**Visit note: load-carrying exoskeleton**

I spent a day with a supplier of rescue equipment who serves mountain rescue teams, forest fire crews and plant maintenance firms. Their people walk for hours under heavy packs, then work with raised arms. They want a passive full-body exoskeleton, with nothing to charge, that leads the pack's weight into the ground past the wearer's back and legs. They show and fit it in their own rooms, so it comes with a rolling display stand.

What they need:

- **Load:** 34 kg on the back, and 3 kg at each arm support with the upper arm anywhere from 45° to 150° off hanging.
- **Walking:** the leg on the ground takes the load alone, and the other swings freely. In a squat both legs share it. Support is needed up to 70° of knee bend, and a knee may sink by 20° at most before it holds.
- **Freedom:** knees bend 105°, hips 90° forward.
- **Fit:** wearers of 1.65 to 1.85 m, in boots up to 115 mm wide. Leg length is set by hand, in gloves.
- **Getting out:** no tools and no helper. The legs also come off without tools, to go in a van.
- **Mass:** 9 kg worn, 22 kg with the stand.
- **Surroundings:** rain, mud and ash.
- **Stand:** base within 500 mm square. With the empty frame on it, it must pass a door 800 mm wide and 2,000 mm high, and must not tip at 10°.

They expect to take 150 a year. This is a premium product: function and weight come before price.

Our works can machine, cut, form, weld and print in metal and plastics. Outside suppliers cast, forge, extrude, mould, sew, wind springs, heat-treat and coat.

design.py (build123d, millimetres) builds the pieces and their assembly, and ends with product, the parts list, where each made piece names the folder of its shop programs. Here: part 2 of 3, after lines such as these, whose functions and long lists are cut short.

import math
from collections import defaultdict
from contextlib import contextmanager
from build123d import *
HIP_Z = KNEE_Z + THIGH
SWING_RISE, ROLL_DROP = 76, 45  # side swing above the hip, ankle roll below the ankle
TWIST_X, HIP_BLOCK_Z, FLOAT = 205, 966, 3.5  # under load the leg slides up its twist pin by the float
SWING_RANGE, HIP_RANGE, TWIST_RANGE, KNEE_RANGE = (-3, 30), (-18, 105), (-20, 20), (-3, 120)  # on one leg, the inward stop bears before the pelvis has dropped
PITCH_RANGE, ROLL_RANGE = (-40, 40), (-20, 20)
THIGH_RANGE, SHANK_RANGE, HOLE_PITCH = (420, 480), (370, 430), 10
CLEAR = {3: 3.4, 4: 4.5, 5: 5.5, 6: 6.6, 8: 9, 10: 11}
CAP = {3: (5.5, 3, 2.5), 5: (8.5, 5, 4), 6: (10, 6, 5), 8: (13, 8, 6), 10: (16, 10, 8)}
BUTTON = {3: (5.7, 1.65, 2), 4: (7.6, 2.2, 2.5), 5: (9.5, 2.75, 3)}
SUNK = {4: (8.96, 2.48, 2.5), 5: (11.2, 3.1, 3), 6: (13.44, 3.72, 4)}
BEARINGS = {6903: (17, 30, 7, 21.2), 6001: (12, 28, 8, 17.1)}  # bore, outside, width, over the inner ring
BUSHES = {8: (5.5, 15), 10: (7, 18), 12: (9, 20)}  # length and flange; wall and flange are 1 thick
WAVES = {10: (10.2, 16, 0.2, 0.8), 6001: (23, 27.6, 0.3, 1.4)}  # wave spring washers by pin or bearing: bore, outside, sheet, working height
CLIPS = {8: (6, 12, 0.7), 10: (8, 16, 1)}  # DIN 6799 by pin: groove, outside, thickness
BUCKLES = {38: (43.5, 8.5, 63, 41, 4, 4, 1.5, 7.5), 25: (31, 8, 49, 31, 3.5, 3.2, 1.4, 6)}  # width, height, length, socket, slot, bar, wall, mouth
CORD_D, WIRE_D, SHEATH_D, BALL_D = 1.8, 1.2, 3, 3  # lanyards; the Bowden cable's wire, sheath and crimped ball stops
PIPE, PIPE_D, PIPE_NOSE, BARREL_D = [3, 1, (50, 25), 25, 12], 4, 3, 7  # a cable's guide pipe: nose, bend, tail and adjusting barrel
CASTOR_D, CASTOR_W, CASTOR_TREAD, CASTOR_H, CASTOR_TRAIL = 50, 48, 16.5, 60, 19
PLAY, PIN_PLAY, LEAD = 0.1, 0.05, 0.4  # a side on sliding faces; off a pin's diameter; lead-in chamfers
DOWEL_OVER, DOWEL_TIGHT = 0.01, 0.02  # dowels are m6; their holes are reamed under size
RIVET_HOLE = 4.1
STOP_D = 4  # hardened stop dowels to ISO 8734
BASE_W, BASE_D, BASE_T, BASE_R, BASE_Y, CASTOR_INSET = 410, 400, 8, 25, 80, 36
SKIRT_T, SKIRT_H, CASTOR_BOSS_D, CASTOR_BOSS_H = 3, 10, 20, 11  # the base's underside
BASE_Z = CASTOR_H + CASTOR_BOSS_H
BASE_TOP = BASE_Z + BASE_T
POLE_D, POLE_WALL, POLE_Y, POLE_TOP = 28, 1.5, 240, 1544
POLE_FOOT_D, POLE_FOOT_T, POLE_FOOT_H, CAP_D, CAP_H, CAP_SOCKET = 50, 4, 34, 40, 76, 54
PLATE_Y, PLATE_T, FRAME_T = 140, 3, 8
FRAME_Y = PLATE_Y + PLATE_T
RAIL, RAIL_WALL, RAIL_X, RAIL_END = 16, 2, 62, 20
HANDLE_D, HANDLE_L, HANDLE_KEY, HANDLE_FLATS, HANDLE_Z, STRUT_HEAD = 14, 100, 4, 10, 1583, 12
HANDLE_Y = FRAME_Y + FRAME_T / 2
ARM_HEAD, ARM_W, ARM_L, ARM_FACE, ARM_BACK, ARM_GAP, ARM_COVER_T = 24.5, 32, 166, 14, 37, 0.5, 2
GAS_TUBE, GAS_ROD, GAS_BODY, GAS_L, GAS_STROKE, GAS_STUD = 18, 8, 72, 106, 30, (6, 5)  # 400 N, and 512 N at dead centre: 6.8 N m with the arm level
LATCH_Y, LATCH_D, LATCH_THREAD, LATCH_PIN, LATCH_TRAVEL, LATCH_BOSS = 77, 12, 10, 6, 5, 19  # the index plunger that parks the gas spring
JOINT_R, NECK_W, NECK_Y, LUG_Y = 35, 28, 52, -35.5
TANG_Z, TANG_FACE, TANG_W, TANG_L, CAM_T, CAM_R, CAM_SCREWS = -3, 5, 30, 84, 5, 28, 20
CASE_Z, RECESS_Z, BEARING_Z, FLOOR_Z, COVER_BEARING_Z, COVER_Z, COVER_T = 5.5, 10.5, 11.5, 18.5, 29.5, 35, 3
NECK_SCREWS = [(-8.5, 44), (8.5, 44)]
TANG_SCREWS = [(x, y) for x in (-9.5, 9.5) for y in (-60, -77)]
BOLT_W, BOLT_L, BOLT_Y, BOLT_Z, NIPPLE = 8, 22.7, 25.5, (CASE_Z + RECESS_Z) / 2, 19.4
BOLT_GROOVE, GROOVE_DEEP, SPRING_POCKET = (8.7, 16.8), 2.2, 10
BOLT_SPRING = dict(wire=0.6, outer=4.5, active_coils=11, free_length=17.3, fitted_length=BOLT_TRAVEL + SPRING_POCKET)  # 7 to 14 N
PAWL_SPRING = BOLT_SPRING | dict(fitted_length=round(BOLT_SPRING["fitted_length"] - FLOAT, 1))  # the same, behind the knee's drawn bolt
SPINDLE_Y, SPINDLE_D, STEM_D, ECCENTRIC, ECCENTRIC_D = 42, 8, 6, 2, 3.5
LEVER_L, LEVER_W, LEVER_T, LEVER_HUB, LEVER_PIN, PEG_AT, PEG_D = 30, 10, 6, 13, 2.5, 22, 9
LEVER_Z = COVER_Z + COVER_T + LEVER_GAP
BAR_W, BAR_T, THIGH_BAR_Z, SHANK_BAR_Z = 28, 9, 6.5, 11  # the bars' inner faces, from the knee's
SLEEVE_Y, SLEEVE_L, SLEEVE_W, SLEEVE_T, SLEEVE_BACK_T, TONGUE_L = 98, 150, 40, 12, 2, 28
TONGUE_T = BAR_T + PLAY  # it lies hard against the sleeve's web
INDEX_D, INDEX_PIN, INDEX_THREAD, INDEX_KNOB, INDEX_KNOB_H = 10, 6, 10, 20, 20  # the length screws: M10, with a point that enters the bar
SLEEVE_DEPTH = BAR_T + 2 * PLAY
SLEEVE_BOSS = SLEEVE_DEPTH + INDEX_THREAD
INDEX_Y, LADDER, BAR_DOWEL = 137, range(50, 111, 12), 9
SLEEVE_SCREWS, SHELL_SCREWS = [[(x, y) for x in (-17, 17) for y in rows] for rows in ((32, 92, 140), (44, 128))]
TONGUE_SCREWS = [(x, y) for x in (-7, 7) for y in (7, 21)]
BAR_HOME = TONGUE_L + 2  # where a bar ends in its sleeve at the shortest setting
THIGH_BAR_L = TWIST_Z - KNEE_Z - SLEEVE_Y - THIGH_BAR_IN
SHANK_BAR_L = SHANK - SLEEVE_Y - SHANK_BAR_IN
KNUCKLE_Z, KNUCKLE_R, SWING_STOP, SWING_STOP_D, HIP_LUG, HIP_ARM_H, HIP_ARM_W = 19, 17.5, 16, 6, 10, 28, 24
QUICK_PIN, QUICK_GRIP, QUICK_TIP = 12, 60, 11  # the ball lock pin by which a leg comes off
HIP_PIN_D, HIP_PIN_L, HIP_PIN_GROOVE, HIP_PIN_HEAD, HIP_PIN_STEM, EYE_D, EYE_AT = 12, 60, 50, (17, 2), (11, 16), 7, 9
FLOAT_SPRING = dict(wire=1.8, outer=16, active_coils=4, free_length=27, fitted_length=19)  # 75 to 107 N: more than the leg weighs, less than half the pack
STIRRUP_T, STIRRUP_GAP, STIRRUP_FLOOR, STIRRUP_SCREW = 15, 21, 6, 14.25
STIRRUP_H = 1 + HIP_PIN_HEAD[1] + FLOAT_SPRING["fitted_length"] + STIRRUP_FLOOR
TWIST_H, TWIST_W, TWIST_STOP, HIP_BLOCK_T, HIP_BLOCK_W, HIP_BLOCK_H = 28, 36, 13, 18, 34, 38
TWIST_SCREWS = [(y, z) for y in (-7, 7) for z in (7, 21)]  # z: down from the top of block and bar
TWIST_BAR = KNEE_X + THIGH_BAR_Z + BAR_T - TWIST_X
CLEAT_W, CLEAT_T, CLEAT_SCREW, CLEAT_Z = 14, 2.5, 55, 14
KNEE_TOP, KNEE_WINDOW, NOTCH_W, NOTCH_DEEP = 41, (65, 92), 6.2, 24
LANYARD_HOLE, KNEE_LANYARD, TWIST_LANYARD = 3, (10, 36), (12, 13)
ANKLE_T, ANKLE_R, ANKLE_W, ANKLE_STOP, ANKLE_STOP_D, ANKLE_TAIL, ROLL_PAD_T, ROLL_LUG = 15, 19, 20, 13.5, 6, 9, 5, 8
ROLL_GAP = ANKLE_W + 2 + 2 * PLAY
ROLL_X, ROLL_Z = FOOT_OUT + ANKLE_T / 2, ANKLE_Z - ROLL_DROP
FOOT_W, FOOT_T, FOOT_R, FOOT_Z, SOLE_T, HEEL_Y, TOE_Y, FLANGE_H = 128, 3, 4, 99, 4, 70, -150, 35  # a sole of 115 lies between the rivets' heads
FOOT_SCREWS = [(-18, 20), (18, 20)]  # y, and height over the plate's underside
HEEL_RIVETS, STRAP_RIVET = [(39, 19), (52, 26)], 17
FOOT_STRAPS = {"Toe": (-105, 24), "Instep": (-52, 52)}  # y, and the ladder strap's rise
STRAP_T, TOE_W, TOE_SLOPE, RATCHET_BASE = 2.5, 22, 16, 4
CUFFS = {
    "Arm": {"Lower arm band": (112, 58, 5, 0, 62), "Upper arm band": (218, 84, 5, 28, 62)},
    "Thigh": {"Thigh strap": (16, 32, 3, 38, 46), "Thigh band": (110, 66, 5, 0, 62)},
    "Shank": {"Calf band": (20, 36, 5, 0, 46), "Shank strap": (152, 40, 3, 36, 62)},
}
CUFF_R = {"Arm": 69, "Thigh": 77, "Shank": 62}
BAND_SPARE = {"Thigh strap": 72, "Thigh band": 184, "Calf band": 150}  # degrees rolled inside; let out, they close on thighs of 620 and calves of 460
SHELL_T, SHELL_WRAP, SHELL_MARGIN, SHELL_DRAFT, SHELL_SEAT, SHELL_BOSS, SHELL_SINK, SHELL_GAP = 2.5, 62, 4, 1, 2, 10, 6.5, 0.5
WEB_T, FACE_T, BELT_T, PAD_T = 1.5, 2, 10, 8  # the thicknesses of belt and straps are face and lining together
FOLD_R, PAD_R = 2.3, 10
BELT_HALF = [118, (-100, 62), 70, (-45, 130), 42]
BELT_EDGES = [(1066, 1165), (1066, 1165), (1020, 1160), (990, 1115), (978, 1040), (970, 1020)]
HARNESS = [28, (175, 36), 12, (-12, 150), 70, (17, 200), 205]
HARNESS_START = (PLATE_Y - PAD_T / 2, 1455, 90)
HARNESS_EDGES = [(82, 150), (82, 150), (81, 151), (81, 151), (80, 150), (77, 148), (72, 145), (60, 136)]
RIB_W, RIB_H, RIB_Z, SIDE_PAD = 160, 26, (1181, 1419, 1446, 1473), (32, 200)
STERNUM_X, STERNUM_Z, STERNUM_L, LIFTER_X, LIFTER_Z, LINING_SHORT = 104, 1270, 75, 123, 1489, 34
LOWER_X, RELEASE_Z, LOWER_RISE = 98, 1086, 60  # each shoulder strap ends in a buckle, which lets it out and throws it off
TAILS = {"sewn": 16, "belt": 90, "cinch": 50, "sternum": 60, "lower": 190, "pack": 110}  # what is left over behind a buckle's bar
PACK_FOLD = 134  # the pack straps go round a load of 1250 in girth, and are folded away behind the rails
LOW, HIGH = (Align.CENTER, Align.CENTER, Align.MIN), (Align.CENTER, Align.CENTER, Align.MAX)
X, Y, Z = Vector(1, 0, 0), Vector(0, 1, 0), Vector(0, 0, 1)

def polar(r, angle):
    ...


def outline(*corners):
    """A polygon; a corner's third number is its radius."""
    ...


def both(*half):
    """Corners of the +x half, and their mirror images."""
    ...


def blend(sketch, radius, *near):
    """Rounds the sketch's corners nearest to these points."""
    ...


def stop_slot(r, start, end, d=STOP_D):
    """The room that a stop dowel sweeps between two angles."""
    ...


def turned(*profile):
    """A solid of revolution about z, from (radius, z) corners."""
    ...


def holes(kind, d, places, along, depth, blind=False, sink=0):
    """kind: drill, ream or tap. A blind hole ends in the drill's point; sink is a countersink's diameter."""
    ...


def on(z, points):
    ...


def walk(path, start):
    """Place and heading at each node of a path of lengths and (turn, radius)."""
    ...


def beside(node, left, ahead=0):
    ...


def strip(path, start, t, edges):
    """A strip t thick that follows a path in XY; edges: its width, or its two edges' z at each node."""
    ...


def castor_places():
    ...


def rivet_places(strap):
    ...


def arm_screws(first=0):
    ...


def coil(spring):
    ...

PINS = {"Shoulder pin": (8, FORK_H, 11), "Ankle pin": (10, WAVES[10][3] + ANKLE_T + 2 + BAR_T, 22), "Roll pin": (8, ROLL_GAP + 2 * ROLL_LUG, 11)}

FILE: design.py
def spindle_profile():
    r, stem, top = (SPINDLE_D - PIN_PLAY) / 2, (STEM_D - PIN_PLAY) / 2, LEVER_Z + LEVER_T
    return [(r, RECESS_Z - PLAY - GROOVE_DEEP + 0.2), (r, COVER_Z), (stem, COVER_Z), (stem, top - LEAD), (stem - LEAD, top)]


def make_lock_spindle():
    """Half a turn of its eccentric draws the bolt back."""
    profile = spindle_profile()
    with BuildPart() as spindle:
        add(turned((0, profile[0][1]), *profile, (0, profile[-1][1])))
        with BuildSketch():
            Circle(SPINDLE_D)
            with Locations((0, -ECCENTRIC)):
                Circle(ECCENTRIC_D / 2, mode=Mode.SUBTRACT)
        extrude(amount=RECESS_Z + 0.2, mode=Mode.SUBTRACT)
        holes("ream", LEVER_PIN - DOWEL_TIGHT / 2, [(0, STEM_D / 2 + 0.5, LEVER_Z + LEVER_T / 2)], -Y, STEM_D + 1)
    return spindle.part


def make_lock_lever():
    """Laid back, it lets the bolt work. Laid forward, it is past dead centre: the bolt's spring presses its peg onto the cover's edge."""
    with BuildPart() as lever:
        with BuildSketch() as shape:
            Circle(LEVER_HUB / 2)
            with Locations(((LEVER_L - LEVER_W / 2) / 2, 0)):
                SlotOverall(LEVER_L + LEVER_W / 2, LEVER_W)
            blend(shape, 4, (4, LEVER_W / 2), (4, -LEVER_W / 2))
        extrude(amount=LEVER_T)
        with Locations((PEG_AT, 0, 0)):
            Cylinder(PEG_D / 2, LEVER_Z - COVER_Z - 0.5, align=HIGH)
        holes("ream", STEM_D, [(0, 0, 0)], Z, LEVER_T)
        holes("ream", LEVER_PIN - DOWEL_TIGHT / 2, [(0, LEVER_HUB / 2, LEVER_T / 2)], -Y, LEVER_HUB)
    return lever.part


def make_bolt_spring():
    return coil(BOLT_SPRING)


def make_pawl_spring():
    return coil(PAWL_SPRING)


def cheek():
    """What lies on the inner side of a cartridge's neck, as (y, z) corners from the butt face round to the back."""
    return [(NECK_Y, CASE_Z), (JOINT_R + 1, CASE_Z), (JOINT_R + 1, TANG_Z), (NECK_Y + 2, TANG_Z)]


def neck_holes():
    holes("drill", CLEAR[5], on(TANG_Z, NECK_SCREWS), Z, CASE_Z - TANG_Z)
    holes("drill", BOLT_SPRING["outer"] + 0.2, [(0, NECK_Y, BOLT_Z)], Y, SPRING_POCKET, blind=True)


def tongue_holes(z, way):
    holes("tap", 4, on(z + TONGUE_T, [(x, way * (SLEEVE_Y + y)) for x, y in TONGUE_SCREWS]), -Z, TONGUE_T)


def make_knee_link():
    end, z = SLEEVE_Y + TONGUE_L, THIGH_BAR_Z
    with BuildPart() as link:
        with BuildSketch(Plane.YZ):
            add(outline(*cheek(), (65, 5, 10), (SLEEVE_Y, 5), (SLEEVE_Y, z), (end, z), (end, z + TONGUE_T), (SLEEVE_Y, z + TONGUE_T), (SLEEVE_Y, KNEE_TOP), (86, KNEE_TOP, 3), (68, 25, 8), (54, 33), (NECK_Y, 33)))
            with Locations((68, 17)):
                SlotOverall(20, 8.2, mode=Mode.SUBTRACT)
        extrude(amount=NECK_W / 2, both=True)
        with BuildSketch():
            with Locations((0, sum(KNEE_WINDOW) / 2)):
                SlotOverall(KNEE_WINDOW[1] - KNEE_WINDOW[0], 12.5, rotation=90)
        extrude(amount=50, both=True, mode=Mode.SUBTRACT)
        with Locations((0, SLEEVE_Y, KNEE_TOP)):  # the cable's guide pipe leaves by this notch
            Box(NOTCH_W, 16, NOTCH_DEEP, align=HIGH, mode=Mode.SUBTRACT)
        neck_holes()
        holes("drill", PIPE_NOSE + PLAY, [(0, NECK_Y, BOLT_Z)], Y, KNEE_WINDOW[0] + 1 - NECK_Y)
        holes("drill", LANYARD_HOLE, [(x, SLEEVE_Y, z) for x, z in both(KNEE_LANYARD)], -Y, 20)  # the coiled lanyard is tied in the front one
        tongue_holes(z, 1)
    return link.part


def make_hip_knuckle():
    with BuildPart() as knuckle:
        with BuildSketch(Plane.YZ) as shape:
            add(outline(*cheek(), (60, 2.5, 6), (70, 3.5), (64, KNUCKLE_Z + 10), (56, 35), (NECK_Y, 35)))
            with Locations((SWING_RISE, KNUCKLE_Z)):
                Circle(KNUCKLE_R)
            blend(shape, 3.2, (68, 3.3), (63, KNUCKLE_Z + 11))
            with Locations((SWING_RISE, KNUCKLE_Z)):
                add(stop_slot(SWING_STOP, *[a - 90 for a in SWING_RANGE], SWING_STOP_D), mode=Mode.SUBTRACT)
        extrude(amount=NECK_W / 2, both=True)
        holes("ream", 14, [(NECK_W / 2, SWING_RISE, KNUCKLE_Z)], -X, NECK_W)
        neck_holes()
        for side in (1, -1):  # the cleat goes on the front, left or right
            holes("tap", 3, [(side * NECK_W / 2, CLEAT_SCREW, CLEAT_Z)], -X * side, 8, blind=True)
    return knuckle.part


def make_cord_cleat():
    """A toothed band round the hip's front: the lanyard of the leg's pin is tied to it, between two rows of teeth."""
    r, x, fill = JOINT_R + CLEAT_T / 2 + 0.2, NECK_W / 2 + CLEAT_T / 2, 8
    y = math.sqrt((r + fill) ** 2 - (x + fill) ** 2)
    turn = math.degrees(math.atan2(y, x + fill))
    with BuildPart() as cleat:
        add(strip([CLEAT_SCREW + 3.5 - y, (-turn, fill), (turn + 40, r)], (-x, CLEAT_SCREW + 3.5, -90), CLEAT_T, CLEAT_W))
        for way in (1, -1):
            with BuildSketch(Plane.XY.offset(way * 1.2)):
                with PolarLocations(r + CLEAT_T / 2, 7, 138, 84):
                    Polygon((-1, -2), (3.5, 2), (-1, 2), align=None)
            extrude(amount=way * (CLEAT_W / 2 - 1.2))
        holes("drill", CLEAR[3], [(-x - CLEAT_T / 2, CLEAT_SCREW, 0)], X, CLEAT_T)
    return cleat.part


# ======== Leg links
def make_hip_block():
    """On the hip tang's outer face; it holds the twist pin. The origin is on that pin, x outboard, z up."""
    t = HIP_BLOCK_T / 2
    with BuildPart() as block:
        with BuildSketch():
            add(outline((-t, -HIP_BLOCK_W / 2, 2), (t, -HIP_BLOCK_W / 2, 8), (t, HIP_BLOCK_W / 2, 8), (-t, HIP_BLOCK_W / 2, 2)))
        extrude(amount=HIP_BLOCK_H)
        holes("ream", HIP_PIN_D, [(0, 0, 0)], Z, HIP_BLOCK_H)
        holes("ream", STOP_D - DOWEL_TIGHT, [(0, y, 0) for y in (-TWIST_STOP, TWIST_STOP)], Z, 7, blind=True)
        holes("tap", 4, [(-t, x, HIP_Z + y - HIP_BLOCK_Z) for x, y in TANG_SCREWS], X, 8.5, blind=True)
        holes("tap", 4, [(0, -HIP_BLOCK_W / 2, twist_groove())], Y, HIP_BLOCK_W)
    return block.part


def twist_groove():
    return HIP_PIN_GROOVE - TWIST_H - 2 - FLOAT


def make_twist_block():
    w = TWIST_W / 2
    with BuildPart() as block:
        with BuildSketch():
            add(outline((TWIST_BAR, -BAR_W / 2, 1), (-10, -w, 10), (11, -w, 9), (11, w, 9), (-10, w, 10), (TWIST_BAR, BAR_W / 2, 1)))
        extrude(amount=-TWIST_H)
        with BuildSketch():
            for middle in (90, 270):
                add(stop_slot(TWIST_STOP, *[middle + a for a in TWIST_RANGE]))
        extrude(amount=-6 - FLOAT, mode=Mode.SUBTRACT)
        holes("ream", 14, [(0, 0, 0)], -Z, TWIST_H)
        holes("drill", LANYARD_HOLE, [(-TWIST_LANYARD[0], way * TWIST_LANYARD[1], 0) for way in (1, -1)], -Z, TWIST_H)  # the coiled lanyard is tied in the front one
        holes("tap", 3, on(-TWIST_H, stirrup_screws()), Z, 9, blind=True)
        holes("tap", 5, [(TWIST_BAR, y, -z) for y, z in TWIST_SCREWS], X, 9, blind=True)
    return block.part


def stirrup_screws():
    return [(0, way * STIRRUP_SCREW) for way in (1, -1)]


def make_cable_stirrup():
    """Under the twist block: its floor is the float spring's seat, and the stop of the cable's sheath."""
    w, floor = TWIST_W / 2, STIRRUP_FLOOR - STIRRUP_H
    with BuildPart() as stirrup:
        with BuildSketch(Plane.YZ):
            add(outline(*both((w, -STIRRUP_H, 0.5), (w, 0), (STIRRUP_GAP / 2, 0), (STIRRUP_GAP / 2, floor, 2.1))))
        extrude(amount=STIRRUP_T / 2, both=True)
        holes("drill", CLEAR[3], on(-STIRRUP_H, stirrup_screws()), Z, STIRRUP_H)
        holes("drill", PIPE_NOSE + PLAY, [(0, 0, -STIRRUP_H)], Z, STIRRUP_FLOOR)
    return stirrup.part


def make_float_spring():
    return coil(FLOAT_SPRING)


def make_shank_block():
    z, end = SHANK_BAR_Z, -SLEEVE_Y - TONGUE_L
    with BuildPart() as block:
        with BuildSketch(Plane.YZ):
            add(outline((-54, TANG_FACE), (-54, 22), (-62, 22), (-62, 30), (-SLEEVE_Y, 30), (-SLEEVE_Y, z + TONGUE_T), (end, z + TONGUE_T), (end, z), (-TANG_L - 5, z), (-TANG_L - 5, TANG_FACE)))
        extrude(amount=BAR_W / 2, both=True)
        with BuildSketch():
            with Locations((0, -77)):
                SlotOverall(32, 10.5, rotation=90)
        extrude(amount=40, mode=Mode.SUBTRACT)
        holes("tap", 4, on(TANG_FACE, TANG_SCREWS), Z, 8.5, blind=True)
        tongue_holes(z, -1)
    return block.part


def sleeve_outline():
    with BuildSketch() as sleeve:
        add(outline(*both((SLEEVE_W / 2, 0, 2), (SLEEVE_W / 2, SLEEVE_L, 3))))
        with Locations(*both(*[(SLEEVE_W / 2 + 2, y) for y in range(LADDER[0] - 24, LADDER[-1] + 25, LADDER.step)])):
            Circle(3.5, mode=Mode.SUBTRACT)
    return sleeve.sketch


def make_leg_sleeve():
    """A channel with a ladder of slots; y runs away from the knee."""
    with BuildPart() as sleeve:
        extrude(sleeve_outline(), amount=SLEEVE_T, dir=Z)
        with Locations((0, INDEX_Y, 0)):
            Cylinder(10, SLEEVE_BOSS, align=LOW)
        Box(BAR_W + 2 * PLAY, 3 * SLEEVE_L, SLEEVE_DEPTH, align=LOW, mode=Mode.SUBTRACT)
        with BuildSketch():
            with Locations(*[(0, y) for y in LADDER]):
                SlotOverall(22, 7)
        extrude(amount=SLEEVE_T, mode=Mode.SUBTRACT)
        holes("tap", INDEX_D, [(0, INDEX_Y, SLEEVE_BOSS)], -Z, SLEEVE_BOSS - SLEEVE_DEPTH)
        holes("drill", CLEAR[4], on(SLEEVE_T, TONGUE_SCREWS), -Z, SLEEVE_T - SLEEVE_DEPTH)
        holes("tap", 3, on(0, SLEEVE_SCREWS + SHELL_SCREWS), Z, SLEEVE_T)
    return sleeve.part


def make_sleeve_back():
    travel = THIGH_RANGE[1] - THIGH_RANGE[0]
    with BuildPart() as back:
        with BuildSketch():
            add(sleeve_outline())
            with Locations((0, BAR_HOME + BAR_DOWEL + travel / 2)):  # ends the slide both ways
                SlotCenterToCenter(travel, STOP_D + 0.3, rotation=90, mode=Mode.SUBTRACT)
        extrude(amount=SLEEVE_BACK_T)
        holes("drill", CLEAR[3], on(SLEEVE_BACK_T, SLEEVE_SCREWS + SHELL_SCREWS), -Z, SLEEVE_BACK_T)
    return back.part


def leg_bar(length, end_radius):
    """y runs from the end that lies in the sleeve."""
    first = INDEX_Y - BAR_HOME
    with BuildPart() as bar:
        with BuildSketch():
            add(outline(*both((BAR_W / 2, 0, 2), (BAR_W / 2, length, end_radius))))
            with Locations((0, 28)):
                SlotOverall(22, 10.5, rotation=90, mode=Mode.SUBTRACT)
        extrude(amount=BAR_T / 2, both=True)
        holes("drill", INDEX_PIN + 0.2, on(BAR_T / 2, [(0, first - k) for k in range(0, THIGH_RANGE[1] - THIGH_RANGE[0] + 1, HOLE_PITCH)]), -Z, BAR_T)
        holes("ream", STOP_D - DOWEL_TIGHT, [(0, BAR_DOWEL, BAR_T / 2)], -Z, BAR_T)
    return bar.part


def thigh_bar_screws():
    return [(x, THIGH_BAR_L - down) for x, down in TWIST_SCREWS]


def make_thigh_bar():
    with BuildPart() as bar:
        add(leg_bar(THIGH_BAR_L, 2))
        holes("drill", CLEAR[5], on(BAR_T / 2, thigh_bar_screws()), -Z, BAR_T)
    return bar.part


def make_shank_bar():
    with BuildPart() as bar:
        add(leg_bar(SHANK_BAR_L + BAR_W / 2, BAR_W / 2 - 1))
        holes("ream", 10, [(0, SHANK_BAR_L, BAR_T / 2)], -Z, BAR_T)
        holes("ream", ANKLE_STOP_D - DOWEL_TIGHT, [(0, SHANK_BAR_L - ANKLE_STOP, BAR_T / 2)], -Z, BAR_T)
    return bar.part


def length_screw_profile():
    """z = 0 is the shoulder that clamps the bar."""
    pin, r, knob, low = INDEX_PIN / 2, INDEX_D / 2, INDEX_KNOB / 2, INDEX_THREAD + 3
    top = INDEX_THREAD + INDEX_KNOB_H
    return [(pin - 0.5, -INDEX_PIN), (pin, 0.5 - INDEX_PIN), (pin, 0), (r - 1, 0), (r, 1), (r, low), (r + 1.5, low), (r + 1.5, low + 5), (knob, low + 8), (knob, top - 1.5), (knob - 1.5, top)]


def make_length_screw():
    """Its knob is knurled, and a nylon patch on the thread keeps it from shaking loose."""
    profile = length_screw_profile()
    with BuildPart() as screw:
        add(turned((0, profile[0][1]), *profile, (0, profile[-1][1])))
    return screw.part


def cuff_plane(limb, place=0):
    """Across the limb; its x points at the link, whose face is z = 0."""
    return Plane((0, place, -CUFF_R[limb] - SHELL_T - SHELL_GAP), x_dir=Z, z_dir=Y)


def slant_at(slant, angle):
    return -slant * (1 - math.cos(math.radians(angle))) / 2


def cuff_band_path(limb, name):
    """Once round the limb, with a lap for the hook-and-loop closure; its spare length is rolled inside."""
    _, width, t, slant, _ = CUFFS[limb][name]
    r = CUFF_R[limb] - t / 2
    path, start = [*[(40, r)] * 7, t + 1, *[(53, r)] * 2] if slant else [(280, r), t + 1, (106, r)], (*polar(r, -100), -10)
    if name in BAND_SPARE:
        spare = [(BAND_SPARE[name] / 2, r - 1.4 * (t + 1))] * 2
        x, y, heading = walk([(-turn, radius) for turn, radius in spare], (*start[:2], start[2] + 180))[-1]
        path, start = spare + path, (x, y, heading - 180)
    return path, start, t, [(z - width / 2, z + width / 2) for *_, heading in walk(path, start) for z in [slant_at(slant, heading - 90)]]


def cuff_screws(limb):
    return arm_screws(1) if limb == "Arm" else SHELL_SCREWS


def shell_depth(limb):
    return SHELL_GAP + (CUFF_R[limb] + SHELL_T) * (1 - math.cos(math.radians(SHELL_WRAP)))


def make_cuff_shell(limb):
    """A moulded gutter with a vented wing under each band."""
    r, depth, waist = CUFF_R[limb], shell_depth(limb), (ARM_W if limb == "Arm" else SLEEVE_W) / 2 + SHELL_MARGIN
    corners, vents = [], []
    for place, width, _, slant, wrap in CUFFS[limb].values():
        x, drop, half = polar(r + SHELL_T, wrap)[1] + 1, slant_at(slant, wrap), width / 2 + SHELL_MARGIN
        corners += [(waist, place - half, 8), (x, place - half + drop, 9), (x, place + half + drop, 9), (waist, place + half, 8)]
        vents += both(*[(polar(r, wrap - 18)[1], place + slant_at(slant, wrap - 18) + y) for y in (-width / 6, width / 6)])
    with BuildPart() as shell:
        with BuildSketch(cuff_plane(limb)):
            Circle(r + SHELL_T)
        extrude(amount=2 * SLEEVE_L, both=True)
        with BuildSketch():
            with Locations(*cuff_screws(limb)):
                Circle(SHELL_BOSS / 2)
        extrude(amount=-8, taper=-SHELL_DRAFT)
        with BuildSketch(cuff_plane(limb)):
            Circle(r)
        extrude(amount=2 * SLEEVE_L, both=True, mode=Mode.SUBTRACT)
        with BuildSketch(Plane.XY.offset(-depth)):
            add(outline(*both(*corners[1:-1])))
        extrude(amount=depth + 1, taper=SHELL_DRAFT, mode=Mode.INTERSECT)
        with BuildSketch(Plane.XY.offset(-depth)):
            with Locations(*vents):
                SlotOverall(10, 4)
        extrude(amount=depth, taper=-SHELL_DRAFT, mode=Mode.SUBTRACT)
        holes("drill", CLEAR[3], on(0, cuff_screws(limb)), -Z, SHELL_SEAT)
        holes("drill", SHELL_SINK, on(-SHELL_SEAT, cuff_screws(limb)), -Z, 8)
    return shell.part


# ======== Ankle and foot
def make_ankle_link():
    w = ANKLE_W / 2
    with BuildPart() as link:
        with BuildSketch() as shape:
            Circle(ANKLE_R)
            add(outline(*both((w, -ROLL_DROP - ANKLE_TAIL, 1), (w, 0))))
            blend(shape, 6.2, *both((w, -16)))
            add(stop_slot(ANKLE_STOP, *[90 + a for a in PITCH_RANGE], ANKLE_STOP_D), mode=Mode.SUBTRACT)
            with Locations((0, -26)):
                SlotOverall(18, 9, rotation=90, mode=Mode.SUBTRACT)
        extrude(amount=ANKLE_T / 2, both=True)
        holes("ream", 12, [(0, 0, ANKLE_T / 2)], -Z, ANKLE_T)
        holes("ream", 10, [(w, -ROLL_DROP, 0)], -X, ANKLE_W)
    return link.part


def make_foot_bracket():
    """The origin is on the roll pin."""
    gap, out, low, floor = ROLL_GAP / 2, ROLL_GAP / 2 + ROLL_LUG, FOOT_Z + FOOT_T + FOOT_R - ROLL_Z, -ANKLE_TAIL - ROLL_PAD_T
    with BuildPart() as bracket:
        with BuildSketch():
            add(outline(*both((30, low, 5), (30, low + 14, 10), (out, -10, 10), (out, 8, 2), (gap, 8, 1), (gap, floor, 3.1))))
            with Locations((0, -29)):
                SlotOverall(21, 18, rotation=90, mode=Mode.SUBTRACT)
        extrude(amount=ANKLE_T / 2, both=True)
        holes("ream", 8, [(out, 0, 0)], -X, 2 * out)
        holes("tap", 5, on(ANKLE_T / 2, [(y, FOOT_Z + z - ROLL_Z) for y, z in FOOT_SCREWS]), -Z, ANKLE_T)
    return bracket.part


def make_roll_pad():
    with BuildPart() as pad:
        with BuildSketch():
            RectangleRounded(ANKLE_T, ANKLE_T, 1)
        extrude(amount=ROLL_PAD_T)
    return pad.part


def foot_outline():
    with BuildSketch() as foot:
        w = FOOT_W / 2 - FOOT_T - FOOT_R
        add(outline(*both((w, TOE_Y, 12), (w, HEEL_Y, 8))))
    return foot.sketch


def foot_windows():
    with BuildSketch() as windows:
        with Locations((0, 12), (0, -50), (0, -106)):
            RectangleRounded(62, 38, 12)
    return windows.sketch


FLANGE_EDGE = [(-134, 0), (-134, 27, 8), (-68, FLANGE_H, 20), (60, FLANGE_H, 8), (60, 0)]  # y, and height over the plate's underside


def foot_rivets():
    return [*HEEL_RIVETS, *[(y, STRAP_RIVET) for y, _ in FOOT_STRAPS.values()]]


def flange_holes():
    return [*[(y, z, CLEAR[5]) for y, z in FOOT_SCREWS], *[(y, z, RIVET_HOLE) for y, z in foot_rivets()]]


def make_foot_plate():
    w, bend = FOOT_W / 2, FOOT_R + FOOT_T
    with BuildPart() as plate:
        with BuildSketch(Plane.XZ):
            add(outline(*both((w, 0, bend), (w, FLANGE_H), (w - FOOT_T, FLANGE_H), (w - FOOT_T, FOOT_T, FOOT_R))))
        extrude(amount=-TOE_Y, both=True)
        extrude(Plane.YZ * outline(*FLANGE_EDGE), amount=FOOT_W, both=True, mode=Mode.INTERSECT)
        extrude(foot_outline(), amount=FOOT_T, dir=Z)
        extrude(foot_windows(), amount=FOOT_T, dir=Z, mode=Mode.SUBTRACT)
        for side in (1, -1):
            for y, z, d in flange_holes():
                holes("drill", d, [(side * w, y, z)], -X * side, FOOT_T)
    return plate.part


def make_sole():
    with BuildPart() as sole:
        extrude(foot_outline(), amount=SOLE_T, dir=Z)
    return sole.part


def make_heel_band():
    """Two rivets a side keep it from swinging down."""
    x = FOOT_W / 2 + STRAP_T / 2
    path, edges = [28, (-90, 42), 2 * (x - 42), (-90, 42), 28], [(12, 32), (14, 38), (42, 66)]
    with BuildPart() as band:
        add(strip(path, (-x, HEEL_RIVETS[0][0] - 7, 90), STRAP_T, edges + edges[::-1]))
        holes("drill", RIVET_HOLE, [(-FOOT_W, y, z) for y, z in HEEL_RIVETS], X, 2 * FOOT_W)
    return band.part


# The straps over the foot are drawn from the front: x outboard, y up from the plate's underside
LADDER_L, RATCHET_AT, STRAP_LOW = 182, 82, STRAP_RIVET - 9  # along the ladder strap's slope; where the straps begin


def ladder_path(strap):
    return [FOOT_STRAPS[strap][1], (TOE_SLOPE - 90, 18), LADDER_L], (-FOOT_W / 2 - STRAP_T / 2, STRAP_LOW, 90)


def ladder_slope(strap, ahead):
    x, y, heading = beside(walk(*ladder_path(strap))[2], 0, ahead)
    return Pos(x, y) * Rot(0, 0, heading)


def make_ladder_strap(strap):
    """Bought with its buckle, and bent over the boot."""
    with BuildPart() as ladder:
        add(strip(*ladder_path(strap), STRAP_T, TOE_W))
        with BuildSketch():
            with Locations(*[ladder_slope(strap, s) for s in range(RATCHET_AT - 32, LADDER_L - 8, 4)]):
                Polygon((0, 1), (3, 1), (0, STRAP_T / 2 + 1.5), align=None)
        extrude(amount=TOE_W / 2 - 3, both=True)
        holes("drill", RIVET_HOLE, [(-FOOT_W / 2, STRAP_RIVET, 0)], -X, STRAP_T)
    return ladder.part


def ratchet_path(strap):
    """Rises from the outer flange and runs in under the ratchet buckle."""
    x, r = FOOT_W / 2 + STRAP_T / 2, 14
    line = beside(walk(*ladder_path(strap))[2], -STRAP_T - RATCHET_BASE - r)
    rise = line[1] + (x - r - line[0]) * math.tan(math.radians(TOE_SLOPE)) - STRAP_LOW
    return [rise, (90 + TOE_SLOPE, r), 30], (x, STRAP_LOW, 90), STRAP_T, TOE_W


def make_ratchet_strap(strap):
    screw = ladder_slope(strap, RATCHET_AT) * Pos(0, -1.5 * STRAP_T - RATCHET_BASE)
    with BuildPart() as carrier:
        add(strip(*ratchet_path(strap)))
        holes("drill", RIVET_HOLE, [(FOOT_W / 2, STRAP_RIVET, 0)], X, STRAP_T)
        holes("drill", CLEAR[4], [screw.position], Vector(*polar(1, 90 + TOE_SLOPE)), STRAP_T)
    return carrier.part


def toe_pad_path():
    return [50], (0, -STRAP_T / 2 - 3, 0), 6, 48


# ======== Harness
def belt_path():
    x, y, heading = walk(BELT_HALF, (0, PLATE_Y - BELT_T / 2, 0))[-1]
    return [*BELT_HALF[:0:-1], 2 * BELT_HALF[0], *BELT_HALF[1:]], (-x, y, -heading), BELT_T, [*BELT_EDGES[:0:-1], *BELT_EDGES[1:]]


def layer(path, start, t, edges, inside, lining):
    """The cloth face of a padded strip, or its lining, which is narrower; inside: +1 if the wearer is on the path's left."""
    left = inside * (FACE_T / 2 if lining else (FACE_T - t) / 2)
    path = [(step[0], step[1] - math.copysign(1, step[0]) * left) if isinstance(step, tuple) else step for step in path]
    return path, beside(start, left), t - FACE_T if lining else FACE_T, [(a + 2 * lining, b - 2 * lining) for a, b in edges]


def belt_lining_path():
    path, start, t, edges = belt_path()
    return layer(path[1:-1], walk(path, start)[1], t, edges[1:-1], -1, True)

def shoulder_path(side, lining):
    path, start, edges = list(HARNESS), HARNESS_START, [sorted((side * a, side * b)) for a, b in HARNESS_EDGES]
    if lining:  # it starts above the strap plate, and stops short of the buckle's tab
        k = 1 - LINING_SHORT / path[-1]
        path[-1], edges[-1] = k * path[-1], [p + (q - p) * k for p, q in zip(*edges[-2:])]
        path, start, edges = path[1:], walk(path, start)[1], edges[1:]
    return layer(path, start, PAD_T, edges, 1, lining)


def buckle_loop(width, tail, way=1):
    """A strap's end through a buckle's slot, round its bar and back; way = -1 turns to the right."""
    return [(90 * way, FOLD_R), BUCKLES[width][1] - 2 * FOLD_R - WEB_T, (90 * way, FOLD_R), TAILS[tail]]


def slot_reach(width):
    """From a closed buckle's middle to where a strap starts to turn round its end bar."""
    length, bar = BUCKLES[width][2], BUCKLES[width][5]
    return length / 2 - bar - WEB_T / 2 + FOLD_R


def front_strap_path(width, left, tail):
    """Sewn to the belt's end, on its outside (left = 1) or inside, and round the buckle's bar."""
    start = beside(walk(BELT_HALF, (0, PLATE_Y - BELT_T / 2, 0))[-2], (BELT_T - FACE_T + left * (FACE_T + WEB_T)) / 2, 2)
    lead = [BELT_HALF[-1] - 22 * (left < 0), (-35, 14)]
    return [*lead, walk(lead, start)[-1][0] - slot_reach(width), *buckle_loop(width, tail)], start, WEB_T, width


def harness_place(z, x, left):
    """On a shoulder strap's straight front: x down the strap, y out of its front face."""
    node = walk(HARNESS, HARNESS_START)[-2]
    y, z, heading = beside(node, -left, (z - node[1]) / polar(1, node[2])[1])
    return Plane((x, y, z), x_dir=(0, *polar(1, heading)), z_dir=-X).location


def sternum_path(tail):
    """Sewn round its loop on the shoulder strap; unbuckled, it hangs down."""
    return [14, (-180, FOLD_R), STERNUM_L, *buckle_loop(25, tail)], (14, WEB_T / 2, 180), WEB_T, 25


def shoulder_tab_path():
    """From the back of the shoulder strap down round the release buckle's bar."""
    start = beside(walk(HARNESS, HARNESS_START)[-1], FACE_T + (WEB_T - PAD_T) / 2, 4 - LINING_SHORT)
    return [start[1] - RELEASE_Z - slot_reach(25), *buckle_loop(25, "sewn")], start, WEB_T, 25


def lower_strap_path(folded):
    """From its tail, which hangs down or is folded in three, through the release buckle, back, and up onto the plate."""
    *loop, length = buckle_loop(25, "lower", -1)
    y, bar, fold = shoulder_tab_path()[1][0], RELEASE_Z - slot_reach(25), 56
    tail, start = ([fold, (-180, FOLD_R), fold, (180, FOLD_R), fold + 6], (y - 4 * FOLD_R, bar - fold - 6, 90)) if folded else ([length], (y, bar - length, 90))
    lead, turn = [*tail, *loop, 10, (90 + LOWER_RISE, 14)], (90 - LOWER_RISE, 10)
    across = (PLATE_Y - WEB_T / 2 - walk([*lead, turn], start)[-1][0]) / math.cos(math.radians(LOWER_RISE))
    return [*lead, across, turn, 34], start, WEB_T, 25


def pack_strap_path():
    """Riveted to the plate's back at its middle, it passes in front of both rails, so that the load pulls on them."""
    half = [(180, (FRAME_T + RAIL) / 2), PACK_FOLD - 5, (-180, FOLD_R), PACK_FOLD - 5, (180, FOLD_R), PACK_FOLD - slot_reach(25)]
    sewn = [*half, *buckle_loop(25, "sewn", -1)]
    x, y, heading = walk(sewn, (PACK_FOLD, FRAME_Y + WEB_T / 2, 0))[-1]
    return [*sewn[::-1], 2 * PACK_FOLD, *half, *buckle_loop(25, "pack", -1)], (-x, y, -heading), WEB_T, 25


def thigh_band_path(way):
    """A broad pad in front that narrows to a strap behind."""
    (*spare, _, lap, end), start, t, (broad, *_) = cuff_band_path("Thigh", "Thigh band")
    narrow = sorted((way * broad[0], -way * 4))
    return [*spare, *[(turn, end[1]) for turn in (115, 55, 50, 60)], lap, end], start, t, [narrow, narrow, broad, broad, narrow, narrow, broad, broad, broad]


# Cloth that is cut to one width or outline and laid along a path: (path, start, thickness, width or edges)
CLOTH = {
    "Belt": layer(*belt_path(), -1, False),
    "Belt lining": belt_lining_path(),
    "Belt strap": front_strap_path(38, 1, "belt"),
    "Cinch strap": front_strap_path(25, -1, "cinch"),
    **{f"{hand} shoulder {kind}": shoulder_path(side, kind == "lining") for hand, side in (("Left", 1), ("Right", -1)) for kind in ("strap", "lining")},
    "Shoulder tab": shoulder_tab_path(),
    "Left lower strap": lower_strap_path(False),
    "Right lower strap": lower_strap_path(True),
    "Lifter strap": ([39, (14, 30), 76, (70, 4), 11], (FRAME_Y + WEB_T / 2, LIFTER_Z, 90), WEB_T, 20),
    "Sternum tab": sternum_path("sewn"),
    "Sternum strap": sternum_path("sternum"),
    "Pack strap": pack_strap_path(),
    "Toe pad": toe_pad_path(),
    "Left thigh band": thigh_band_path(1),
    "Right thigh band": thigh_band_path(-1),
    **{name: cuff_band_path(limb, name) for limb, bands in CUFFS.items() for name in bands if name != "Thigh band"},
}


def last_length(name):
    """The step of a strap that lies on the plate, and the height at which it starts."""
    path, start, *_ = CLOTH[name]
    return len(path) - 1, walk(path, start)[-2][1]


# Holes in cloth for rivets and cords: (step of the path, distance along it, across)
TIE_HOLE = (4, 6, 6)
CLOTH_HOLES = {
    "Belt": [(len(BELT_HALF) - 1, BELT_HALF[0] + x, z) for x, z in both(*rivet_places("belt"))],
    **{f"{hand} shoulder strap": [(0, z - HARNESS_START[1], side * x) for x, z in rivet_places("shoulder")] for hand, side in (("Left", 1), ("Right", -1))},
    "Lifter strap": [*[(0, z - LIFTER_Z, 0) for _, z in rivet_places("lifter")], TIE_HOLE],
    **{name: [(step, z - low, 0) for _, z in rivet_places("lower")] for name in ("Left lower strap", "Right lower strap") for step, low in [last_length(name)]},
    "Pack strap": [(len(CLOTH["Pack strap"][0]) // 2, PACK_FOLD + x, 0) for x, _ in rivet_places("lower pack")],
}


def make_cloth(name):
    path, start, t, edges = CLOTH[name]
    with BuildPart() as cloth:
        add(strip(path, start, t, edges))
        for step, along, across in CLOTH_HOLES.get(name, []):
            x, y, heading = beside(walk(path, start)[step], -t, along)
            holes("drill", RIVET_HOLE, [(x, y, across)], Vector(*polar(1, heading + 90)), 2 * t)
    return cloth.part


def pad(width, height, t):
    with BuildPart() as cushion:
        with BuildSketch():
            RectangleRounded(width, height, PAD_R)
        extrude(amount=t)
    return cushion.part


def make_back_pad():
    return pad(RIB_W, RIB_H, BELT_T)


def make_side_pad():
    return pad(*SIDE_PAD, PAD_T)


# ======== Bought parts
def key_socket(af, top, depth):
    with BuildSketch(mode=Mode.PRIVATE) as key:
        RegularPolygon(af / 2, 6, major_radius=False)
    return extrude(Plane.XY.offset(top) * key.sketch, amount=-depth, mode=Mode.PRIVATE)


def make_screw(standard, d, length):
    r, tip = d / 2, [(0, -length), (d / 2, -length)]
    across, high, key = {"ISO4762": CAP, "ISO7380": BUTTON, "ISO10642": SUNK}.get(standard, {d: (d, 0, d / 2)})[d]
    head = {"ISO4762": [(r, 0), (across / 2, 0), (across / 2, 0.9 * high), (0.45 * across, high), (0, high)],
            "ISO7380": [(r, 0), (across / 2, 0), (0.43 * across, 0.55 * high), (0.24 * across, high), (0, high)],
            "ISO10642": [(r, -high), (across / 2, 0), (0, 0)], "ISO4026": [(r, 0), (0, 0)]}[standard]
    with BuildPart() as screw:
        add(turned(*tip, *head))
        add(key_socket(key, head[-1][1], 0.45 * d), mode=Mode.SUBTRACT)
    return screw.part


def ring(bore, outside, height):
    with BuildPart() as washer:
        add(turned((bore / 2, 0), (outside / 2, 0), (outside / 2, height), (bore / 2, height)))
    return washer.part


def make_dowel(d, length):
    with BuildPart() as dowel:
        Cylinder((d + DOWEL_OVER) / 2, length, align=LOW)
        chamfer(dowel.edges().filter_by(GeomType.CIRCLE), 0.1 * d)
    return dowel.part


def make_rivet(grip):
    with BuildPart() as rivet:
        head = [(2, 0), (3.5, 0), (2.9, 1.4), (1.2, 2.4), (0, 2.4)]
        add(turned(*[(r, -grip - z) for r, z in head[::-1]], *head))
    return rivet.part


def make_bush(d):
    length, flange = BUSHES[d]
    with BuildPart() as bush:
        add(turned((d / 2, 1 - length), (d / 2 + 0.8, 1 - length), (d / 2 + 1, 1.6 - length), (d / 2 + 1, 0), (flange / 2, 0), (flange / 2, 1), (d / 2, 1)))
    return bush.part


def make_clip(d):
    groove, outside, t = CLIPS[d]
    with BuildPart() as clip:
        with BuildSketch():
            Circle(outside / 2)
            Circle(groove / 2, mode=Mode.SUBTRACT)
            Rectangle(outside, 0.85 * groove, align=(Align.MIN, Align.CENTER), mode=Mode.SUBTRACT)
        extrude(amount=t)
    return clip.part


def make_wave_washer(size):
    """Three waves, at its working height."""
    bore, outside, t, height = WAVES[size]
    rim = lambda d: Edge.make_spline([(*polar(d / 2, a), (height - t) / 2 * (1 + math.cos(math.radians(3 * a)))) for a in range(0, 360, 10)], periodic=True)
    with BuildPart() as washer:
        extrude(Face.make_surface_from_curves(rim(bore), rim(outside)), amount=t, dir=Z)
    return washer.part


def make_guide_pipe():
    """As on a bicycle's brake: x runs from the tip of its nose."""
    nodes = walk(PIPE, (0, 0, 0))
    with BuildPart() as pipe:
        for step, (x, y, heading), d in zip(PIPE, nodes, (PIPE_NOSE, PIPE_D, PIPE_D, PIPE_D, BARREL_D)):
            with BuildSketch(Plane((x, y, 0), x_dir=Z, z_dir=polar(1, heading))):
                Circle(d / 2)
                Circle((SHEATH_D + 0.2 if d == BARREL_D else WIRE_D + 0.6) / 2, mode=Mode.SUBTRACT)
            if isinstance(step, tuple):
                revolve(axis=Axis((*beside((x, y, heading), step[1])[:2], 0), Z), revolution_arc=step[0])
            else:
                extrude(amount=step)
    return pipe.part


def make_ball_lock_pin():
    """Its shoulder bears on z = 0; the balls sink in while the button in the handle is pressed."""
    r, end = (QUICK_PIN - PIN_PLAY) / 2, -QUICK_GRIP - QUICK_TIP
    with BuildPart() as pin:
        add(turned((0, end), (r - 1.8, end), (r, end + 1.8), (r, 0), (8.5, 0), (8.5, 3), (14, 3, 1.5), (14, 21, 1.5), (5, 21), (5, 26, 0.6), (0, 26)))
        with Locations(*[(x, 0, -QUICK_GRIP - 2.3) for x in (-4.95, 4.95)]):
            Sphere(2.3)
    return pin.part


def make_gas_tube():
    with BuildPart() as tube:
        bore, floor = GAS_ROD / 2 + 0.03, GAS_BODY - GAS_STROKE - 8
        add(turned((0, 0), (GAS_TUBE / 2, 0, 0.5), (GAS_TUBE / 2, GAS_BODY, 1.5), (bore, GAS_BODY), (bore, floor), (0, floor)))
    return tube.part


def make_gas_rod():
    """Its shoulder is z = 0."""
    with BuildPart() as rod:
        Cylinder(GAS_ROD / 2, GAS_L - GAS_BODY + 8, align=HIGH)
        Cylinder(GAS_STUD[0] / 2, GAS_STUD[1], align=LOW)
    return rod.part


def make_latch_body():
    with BuildPart() as body:
        Cylinder(LATCH_D / 2, LATCH_THREAD, align=HIGH)
        with BuildSketch():
            RegularPolygon(7, 6, major_radius=False)
        extrude(amount=3)
        Cylinder(LATCH_PIN / 2 + 0.03, 3 * LATCH_THREAD, mode=Mode.SUBTRACT)
    return body.part


def make_latch_pin():
    """Drawn back, in its rest position."""
    r, low = LATCH_PIN / 2, 3 + LATCH_TRAVEL
    with BuildPart() as pin:
        add(turned((0, -LATCH_THREAD), (r - LEAD, -LATCH_THREAD), (r, LEAD - LATCH_THREAD), (r, low), (8, low), (10.5, low + 5), (10.5, low + 9, 2), (0, low + 9)))
    return pin.part


def make_strap_loop():
    """The bar that the strap goes round lies along z."""
    with BuildPart() as loop:
        with BuildSketch(Plane.XZ):
            with Locations((-5, 0)):
                RectangleRounded(12, 31, 3)
                RectangleRounded(8, 26, 0.5, mode=Mode.SUBTRACT)
        extrude(amount=1, both=True)
    return loop.part


def make_ball_stop():
    with BuildPart() as ball:
        Sphere(BALL_D / 2)
        Cylinder(WIRE_D / 2, BALL_D, mode=Mode.SUBTRACT)
    return ball.part


def make_buckle_socket(strap):
    """Side-release buckle, closed: its back lies on z = 0, and its halves meet at x = 0."""
    w, h, _, length, slot, bar, wall, mouth = BUCKLES[strap]
    deep = length - 1.6 * bar - slot
    with BuildPart() as socket:
        with BuildSketch():
            with Locations((-length / 2, 0)):
                RectangleRounded(length, w, 0.1 * w)
            with Locations(*[(-mouth - 0.45 * (deep - mouth), side * w * 0.62) for side in (-1, 1)]):
                Ellipse(0.42 * (deep - mouth), 0.27 * w, mode=Mode.SUBTRACT)
        extrude(amount=h)
        with BuildSketch(Plane.XZ):
            Polygon((0, 0), (0, h), (-deep * 0.7, h), (-length, 0.72 * h), (-length, 0.28 * h), (-deep * 0.7, 0), align=None)
        extrude(amount=w, both=True, mode=Mode.INTERSECT)
        with Locations((-deep / 2, 0, h / 2)):
            Box(deep, 0.84 * w, h - 2 * wall, mode=Mode.SUBTRACT)
        with Locations((-mouth - 0.43 * (deep - mouth), 0, h / 2)):
            Box(0.86 * (deep - mouth), w + 1, h - 2 * wall, mode=Mode.SUBTRACT)
        with Locations((-length + bar + slot / 2, 0)):
            Box(slot, strap + 1, 3 * h, mode=Mode.SUBTRACT)
    return socket.part


def make_buckle_plug(strap):
    w, h, length, socket, slot, bar, wall, mouth = BUCKLES[strap]
    tip, base, arm, thick = socket - 1.6 * bar - slot - 1, length - socket, 0.42 * w - 0.2, 0.09 * w
    with BuildPart() as plug:
        with BuildSketch(Plane.XY.offset(wall + 0.2)):
            for side in (-1, 1):  # prongs, each with a shoulder behind the socket's mouth
                with BuildLine():
                    Polyline((1, side * (arm - thick)), (1, side * arm), (-mouth - 0.2, side * arm), (-mouth - 0.2, side * w / 2))
                    Spline((-mouth - 0.2, side * w / 2), (-0.5 * (mouth + tip), side * 0.47 * w), (-tip, side * 0.24 * w))
                    Polyline((-tip, side * 0.24 * w), (-tip, side * 0.17 * w), (-0.5 * (mouth + tip), side * (arm - thick)), (1, side * (arm - thick)))
                make_face()
            with Locations((1 - tip * 0.42, 0)):
                Rectangle(tip * 0.84, 0.12 * w)
        extrude(amount=h - 2 * wall - 0.4)
        with BuildSketch(Plane.XZ):
            Polygon((0.1, 0), (0.1, h), (0.2 * base, h), (base, 0.7 * h), (base, 0.3 * h), (0.2 * base, 0), align=None)
        extrude(amount=w / 2, both=True)
        fillet(plug.edges().group_by(Axis.X)[-1].filter_by(Axis.Z), 0.1 * w)
        with Locations(*[(base - bar - slot / 2 - k * (bar + slot), 0) for k in (0, 1)]):
            Box(slot, strap + 1, 3 * h, mode=Mode.SUBTRACT)
    return plug.part


def make_ratchet_buckle():
    """As on snowboard bindings: screwed on from below, with the toothed strap running through it along x."""
    low, high = -STRAP_T / 2, STRAP_T / 2 + 1.7
    with BuildPart() as buckle:
        with BuildSketch():
            add(outline((-12, low - RATCHET_BASE), (12, low - RATCHET_BASE), (12, 6), (26, 11, 1), (25, 14, 1), (-2, 12, 6), (-12, 7, 2)))
        extrude(amount=TOE_W / 2 + 3, both=True)
        with Locations((0, (low + high) / 2)):
            Box(100, high - low, TOE_W + 0.6, mode=Mode.SUBTRACT)
        holes("tap", 4, [(0, low, 0)], -Y, RATCHET_BASE)
    return buckle.part


def make_castor_stem():
    with BuildPart() as stem:
        add(turned((0, -25), (3.5, -25), (3.5, 0), (4, 0), (4, 9), (3, 10), (0, 10)))
        with BuildSketch():
            RegularPolygon(6.5, 6, major_radius=False)
        extrude(amount=-3)
    return stem.part


def make_castor_wheels():
    """The hood with both its wheels; they trail toward +x."""
    r, axle = CASTOR_D / 2, CASTOR_D / 2 - CASTOR_H
    with BuildPart() as castor:
        with BuildSketch(Plane.XZ):
            with Locations((CASTOR_TRAIL, axle)):
                Circle(r + 3)
                Rectangle(3 * CASTOR_D, 3 * CASTOR_D, rotation=35, align=(Align.CENTER, Align.MAX), mode=Mode.SUBTRACT)
        extrude(amount=CASTOR_W / 2 - CASTOR_TREAD + 1, both=True)
        with Locations((0, 0, -3.2)):
            Cylinder(9, r, align=HIGH)
        inner, outer = CASTOR_W / 2 - CASTOR_TREAD, CASTOR_W / 2
        wheel = turned((0, 0), (6, 0), (6, inner), (r, inner), (r, outer - 2), (r - 2, outer), (r - 6, outer), (r - 7, outer - 2), (7, outer - 2), (6, outer), (0, outer))
        for side in (1, -1):
            add(Plane((CASTOR_TRAIL, 0, axle), z_dir=Y * side) * wheel)
        Cylinder(3.6, 2 * 25.2, mode=Mode.SUBTRACT)
    return castor.part


# ======== Putting it together
class Build:
    """Collects each copy's place, body and step. Places are given for the left side; side = -1 reflects them."""

    def __init__(self):
        self.places, self.shapes, self.pieces = defaultdict(list), {}, {}
        self.bodies, self.lists = {"frame": []}, defaultdict(list)
        self.steps, self.side, self.body = self.lists["order"], 1, "frame"

    def named(self, name):
        return name if name == "frame" else f"{'left' if self.side > 0 else 'right'} {name}"

    def handed(self, name):
        return self.named(name).capitalize()

    def point(self, at):
        v = at.position if isinstance(at, Location) else Vector(at)
        return [round(self.side * v.X, 3), round(v.Y, 3), round(v.Z, 3)]

    def way(self, at, along):
        v = (at * Pos(along)).position - at.position
        return [round(self.side * v.X, 5), round(v.Y, 5), round(v.Z, 5)]

    def copy(self, name, at, flip="x"):
        """flip: the piece's own axis that changes sign on the right side."""
        if self.side < 0:
            plane = Plane(at)
            o, x, z = [Vector(-v.X, v.Y, v.Z) for v in (plane.origin, plane.x_dir, plane.z_dir)]
            at = Plane(o, x_dir=-x if flip == "x" else x, z_dir=-z if flip == "z" else z).location
        self.places[name].append(at)
        copy = f"{name}-{len(self.places[name])}"
        self.bodies.setdefault(self.named(self.body), []).append(copy)
        return copy

    def step(self, copies, at=None, along=None, travel=None, **how):
        if along is not None:
            how.update({"from": self.way(at, along), "travel": travel})
        self.steps.append({"put": copies, **how})

    def put(self, name, at, along=None, travel=60, flip="x", join=None, **how):
        """along: where it comes from, in its own axes; join: (copy, kind)."""
        copy = self.copy(name, at, flip)
        self.step([copy], at, along, travel, **how)
        if join:
            self.join(copy, *join)
        return copy

    def join(self, *pair_and_kind):
        self.lists["joins"].append(list(pair_and_kind))

    def bought(self, name, sold_as, make, finish="blackened steel", **more):
        if name not in self.pieces:
            self.pieces[name], self.shapes[name] = {"bought": sold_as, "finish": finish, **more}, make()
        return name

    def screws(self, standard, d, length, at, points, out=Z, finish="blackened steel"):
        """Headed screws are class 10.9; all go in with medium threadlocker."""
        kind = {"ISO4762": "Cap screw", "ISO7380": "Button screw", "ISO10642": "Sunk screw", "ISO4026": "Set screw"}[standard]
        name = self.bought(f"{kind} M{d}x{length}", f"{standard} M{d}x{length}", lambda: make_screw(standard, d, length), finish)
        copies = [self.copy(name, at * Plane(p, z_dir=out).location) for p in points]
        self.step(copies, at, out, length + 3)
        return copies

    def dowel(self, d, length, at, point, out, into):
        """Its outer end lies at the point."""
        name = self.bought(f"Dowel {d}x{length}", f"hardened dowel pin {d} m6 x {length}, steel, ISO 8734", lambda: make_dowel(d, length), "ground steel",
                           material="hardened steel, 60 HRC", grams=round(0.00617 * d * d * length, 1))
        return self.put(name, at * Plane(point, z_dir=-out).location, -Z, length + 3, join=(into, "press"))

    def rivet(self, grip, at, point, out):
        name = self.bought(f"Rivet 4x{grip:g}", f"RIVET 4x{grip:g}", lambda: make_rivet(grip), "stainless steel")
        return self.put(name, at * Plane(point, z_dir=out).location, Z, grip + 5)

    def bushes(self, d, at, middle, along, width, into):
        length, flange = BUSHES[d]
        name = self.bought(f"Bush {d}", f"flanged composite bush {d} x {d + 2} x {length}, flange {flange}", lambda: make_bush(d), "tin-plated steel",
                           material="mild steel strip with sintered bronze and PTFE lining", grams=round(0.035 * d * length + 0.4, 1))
        return [self.put(name, at * Plane(Vector(middle) + out * width / 2, z_dir=out).location, Z, length + 2, join=(into, "press")) for out in (along, -along)]

    def wave(self, size, at, point, out, along):
        """A wave washer that takes up a pivot's end play and damps its swing."""
        sold, grams = {10: ("10 x 16 x 0.2, for 10 mm shaft, 30 N", 0.19), 6001: ("for bearing 6001, 27.6 x 23 x 0.3, 40 N", 0.43)}[size]
        name = self.bought(f"Wave washer {'M10' if size == 10 else size}", f"wave spring washer {sold}", lambda: make_wave_washer(size), material="spring steel", grams=grams, flexible=True)
        copy = self.copy(name, at * Plane(point, z_dir=out).location)
        self.step([copy], at, along, 30)
        return copy

    def pipe(self, at, into, **way):
        """Its nose is bonded into a hole. Gives the cable's way through it, from the nose on."""
        name = self.bought("Guide pipe", "brake cable guide pipe 4 mm with barrel adjuster, stainless, bent R25 x 50 degrees", make_guide_pipe, material="stainless steel 304", grams=6)
        self.put(name, at, flip="z", join=(into, "glue"), **way)
        return [(self.body, (at * Pos(x, y)).position, (at * Pos(*polar(1, heading))).position - at.position) for x, y, heading in walk(PIPE, (0, 0, 0))]

    def ball_stop(self, body, at):
        """Crimped onto the wire in its eye."""
        name = self.bought("Ball stop", "crimp ball stop 3 for 1.2 mm wire, brass", make_ball_stop, "brass", material="brass", grams=0.1)
        with self.on(body):
            self.put(name, Pos(at), in_place="threaded")

    def pin(self, name, at, point, out):
        """A hinge pin whose head bears at the point, with its E-clip."""
        place, (d, grip, _) = at * Plane(point, z_dir=out).location, PINS[name]
        copy = self.put(name, place, Z, grip + 6)
        clip = self.bought(f"E-clip {CLIPS[d][0]}", f"DIN6799 {CLIPS[d][0]}", lambda: make_clip(d))
        toward = Plane(Vector(point) - out * (grip + PLAY + 0.02), x_dir=-X if abs(out.X) < 0.5 else -Y, z_dir=-out)
        self.put(clip, at * toward.location, -X, 14, join=(copy, "snap"))
        return copy

    def bearing(self, number, at, out, housing, body):
        """The outer ring is pressed into the housing; the inner ring turns with that body."""
        bore, outside, width, over = BEARINGS[number]
        outer = self.copy(self.bought(f"Bearing {number} outer", f"BEARING {number}", lambda: ring(over + 0.1, outside, width), "steel"), at)
        self.join(outer, housing, "press")
        with self.on(body):
            inner = self.copy(self.bought(f"Bearing {number} inner", f"BEARING {number}", lambda: ring(bore, over, width), "steel"), at)
        self.step([outer, inner], at, out, 35)
        return inner

    def joint(self, name, kind, parent, child, at, along, span, stops=None, **more):
        """holds_by "hand" is the wearer's limb. Apart from levers, latches and length screws, "after" is no interlock: it only moves a limb clear of the stand or the frame"""
        axis = self.way(at, along)
        axis = [self.side * a for a in axis] if kind == "hinge" else axis
        entry = {"name": self.named(name), "type": kind, "on": self.named(parent), "moves": self.named(child), "at": self.point(at), "axis": axis, **more}
        self.lists["joints"].append(entry | ({"range": list(span)} if span else {}))
        self.stops(name, span or (), stops or ())

    def stops(self, name, span, pairs):
        for value, pair in zip(span, pairs):
            self.lists["stops"].append({"joint": self.named(name), "at": value, "between": list(pair)})

    def spring(self, copy, start, end):
        self.lists["springs"].append({"copy": copy, "from": [self.named(start[0]), self.point(start[1])], "to": [self.named(end[0]), self.point(end[1])]})

    def cord(self, d, *through, finish="black rubber"):
        """through: (body, place, direction), in the product's axes."""
        points = [[self.named(body), self.point(at), self.way(Pos(), Vector(along).normalized())] for body, at, along in through]
        self.lists["cables"].append({"d": d, "finish": finish, "through": points})

    @contextmanager
    def on(self, body):
        before, self.body = self.body, body
        yield
        self.body = before

    @contextmanager
    def group(self, name, body=None):
        """Built aside; fetch() brings it in."""
        before, self.steps = self.steps, []
        with self.on(body or self.body):
            yield
        self.lists["order"].append({"group": self.named(name), "steps": self.steps})
        self.steps = before

    def fetch(self, name, at, along, travel=80):
        self.step(["@" + self.named(name)], at, along, travel)

    def sides(self):
        for self.side in (1, -1):
            yield self.side
        self.side = 1

    def copies(self, name, make=None):
        """Every copy of a piece, in its place."""
        if name not in self.shapes:
            self.shapes[name] = make()
        return [at * self.shapes[name] for at in self.places[name]]


WORLD = Pos()


def facing(y):
    """A flat piece's place, as seen from the front; its z points forward from y."""
    return Plane((0, y, 0), x_dir=X, z_dir=-Y).location


def outboard(x, z):
    """A place on the left leg: y up, z outboard, x back."""
    return Plane((x, 0, z), x_dir=Y, z_dir=X).location


def build_stand(b):
    with b.group("pole"):
        foot = b.put("Pole foot", Pos(0, POLE_Y, BASE_TOP))
        b.put("Pole", Pos(0, POLE_Y, BASE_TOP + POLE_FOOT_T), Z, 60, join=(foot, "weld"))
    with b.group("base"):
        base = b.put("Stand base", Pos(0, BASE_Y, BASE_Z))
        for turn in (0, 180):
            b.put("Base skirt", Pos(0, BASE_Y, BASE_Z - SKIRT_H / 2) * Rot(0, 0, turn), -Z, 20, join=(base, "weld"))
        for x, y in castor_places():
            b.put("Castor boss", Pos(x, y + BASE_Y, CASTOR_H), -Z, 20, join=(base, "weld"))
    with b.group("stand"):
        b.fetch("base", WORLD, None)
        sold = "twin-wheel castor 50, M8 x 10, 40 kg"
        stem = b.bought("Castor stem", sold, make_castor_stem, "zinc steel", material="zinc steel", grams=15, threads=[{"male": True, "d": 8, "pitch": 1.25, "from": [0, 0, 0], "to": [0, 0, 10]}])
        wheels = b.bought("Castor wheels", sold, make_castor_wheels, "black plastic", material="pa6", grams=60)
        for x, y in castor_places():
            at = Pos(x, y + BASE_Y, CASTOR_H) * Rot(0, 0, -90 if x > 0 and y < 0 else 90)
            b.step([b.copy(stem, at), b.copy(wheels, at)], at, -Z, 20)
        b.fetch("pole", WORLD, Z, 20)
        b.put(b.bought("Washer M10", "ISO7089 M10", lambda: ring(10.5, 20, 2)), Pos(0, POLE_Y, BASE_Z - 2), -Z, 15)
        b.screws("ISO4762", 10, 25, WORLD, [(0, POLE_Y, BASE_Z - 2)], -Z)
        cap = Pos(0, POLE_Y, POLE_TOP - CAP_SOCKET)
        b.put("Pole cap", cap, Z, 60)
        b.screws("ISO4026", 6, 6, cap, [(0, POLE_D / 2 + 6, z) for z in (12, 42)], Y)
        b.put("Hanger", outboard(0, HANDLE_Z) * Pos(HANDLE_Y, 0, 0), Y, 20)
        b.screws("ISO4762", 8, 40, cap, [(0, 0, CAP_H + 22)])
    b.fetch("stand", WORLD, None)
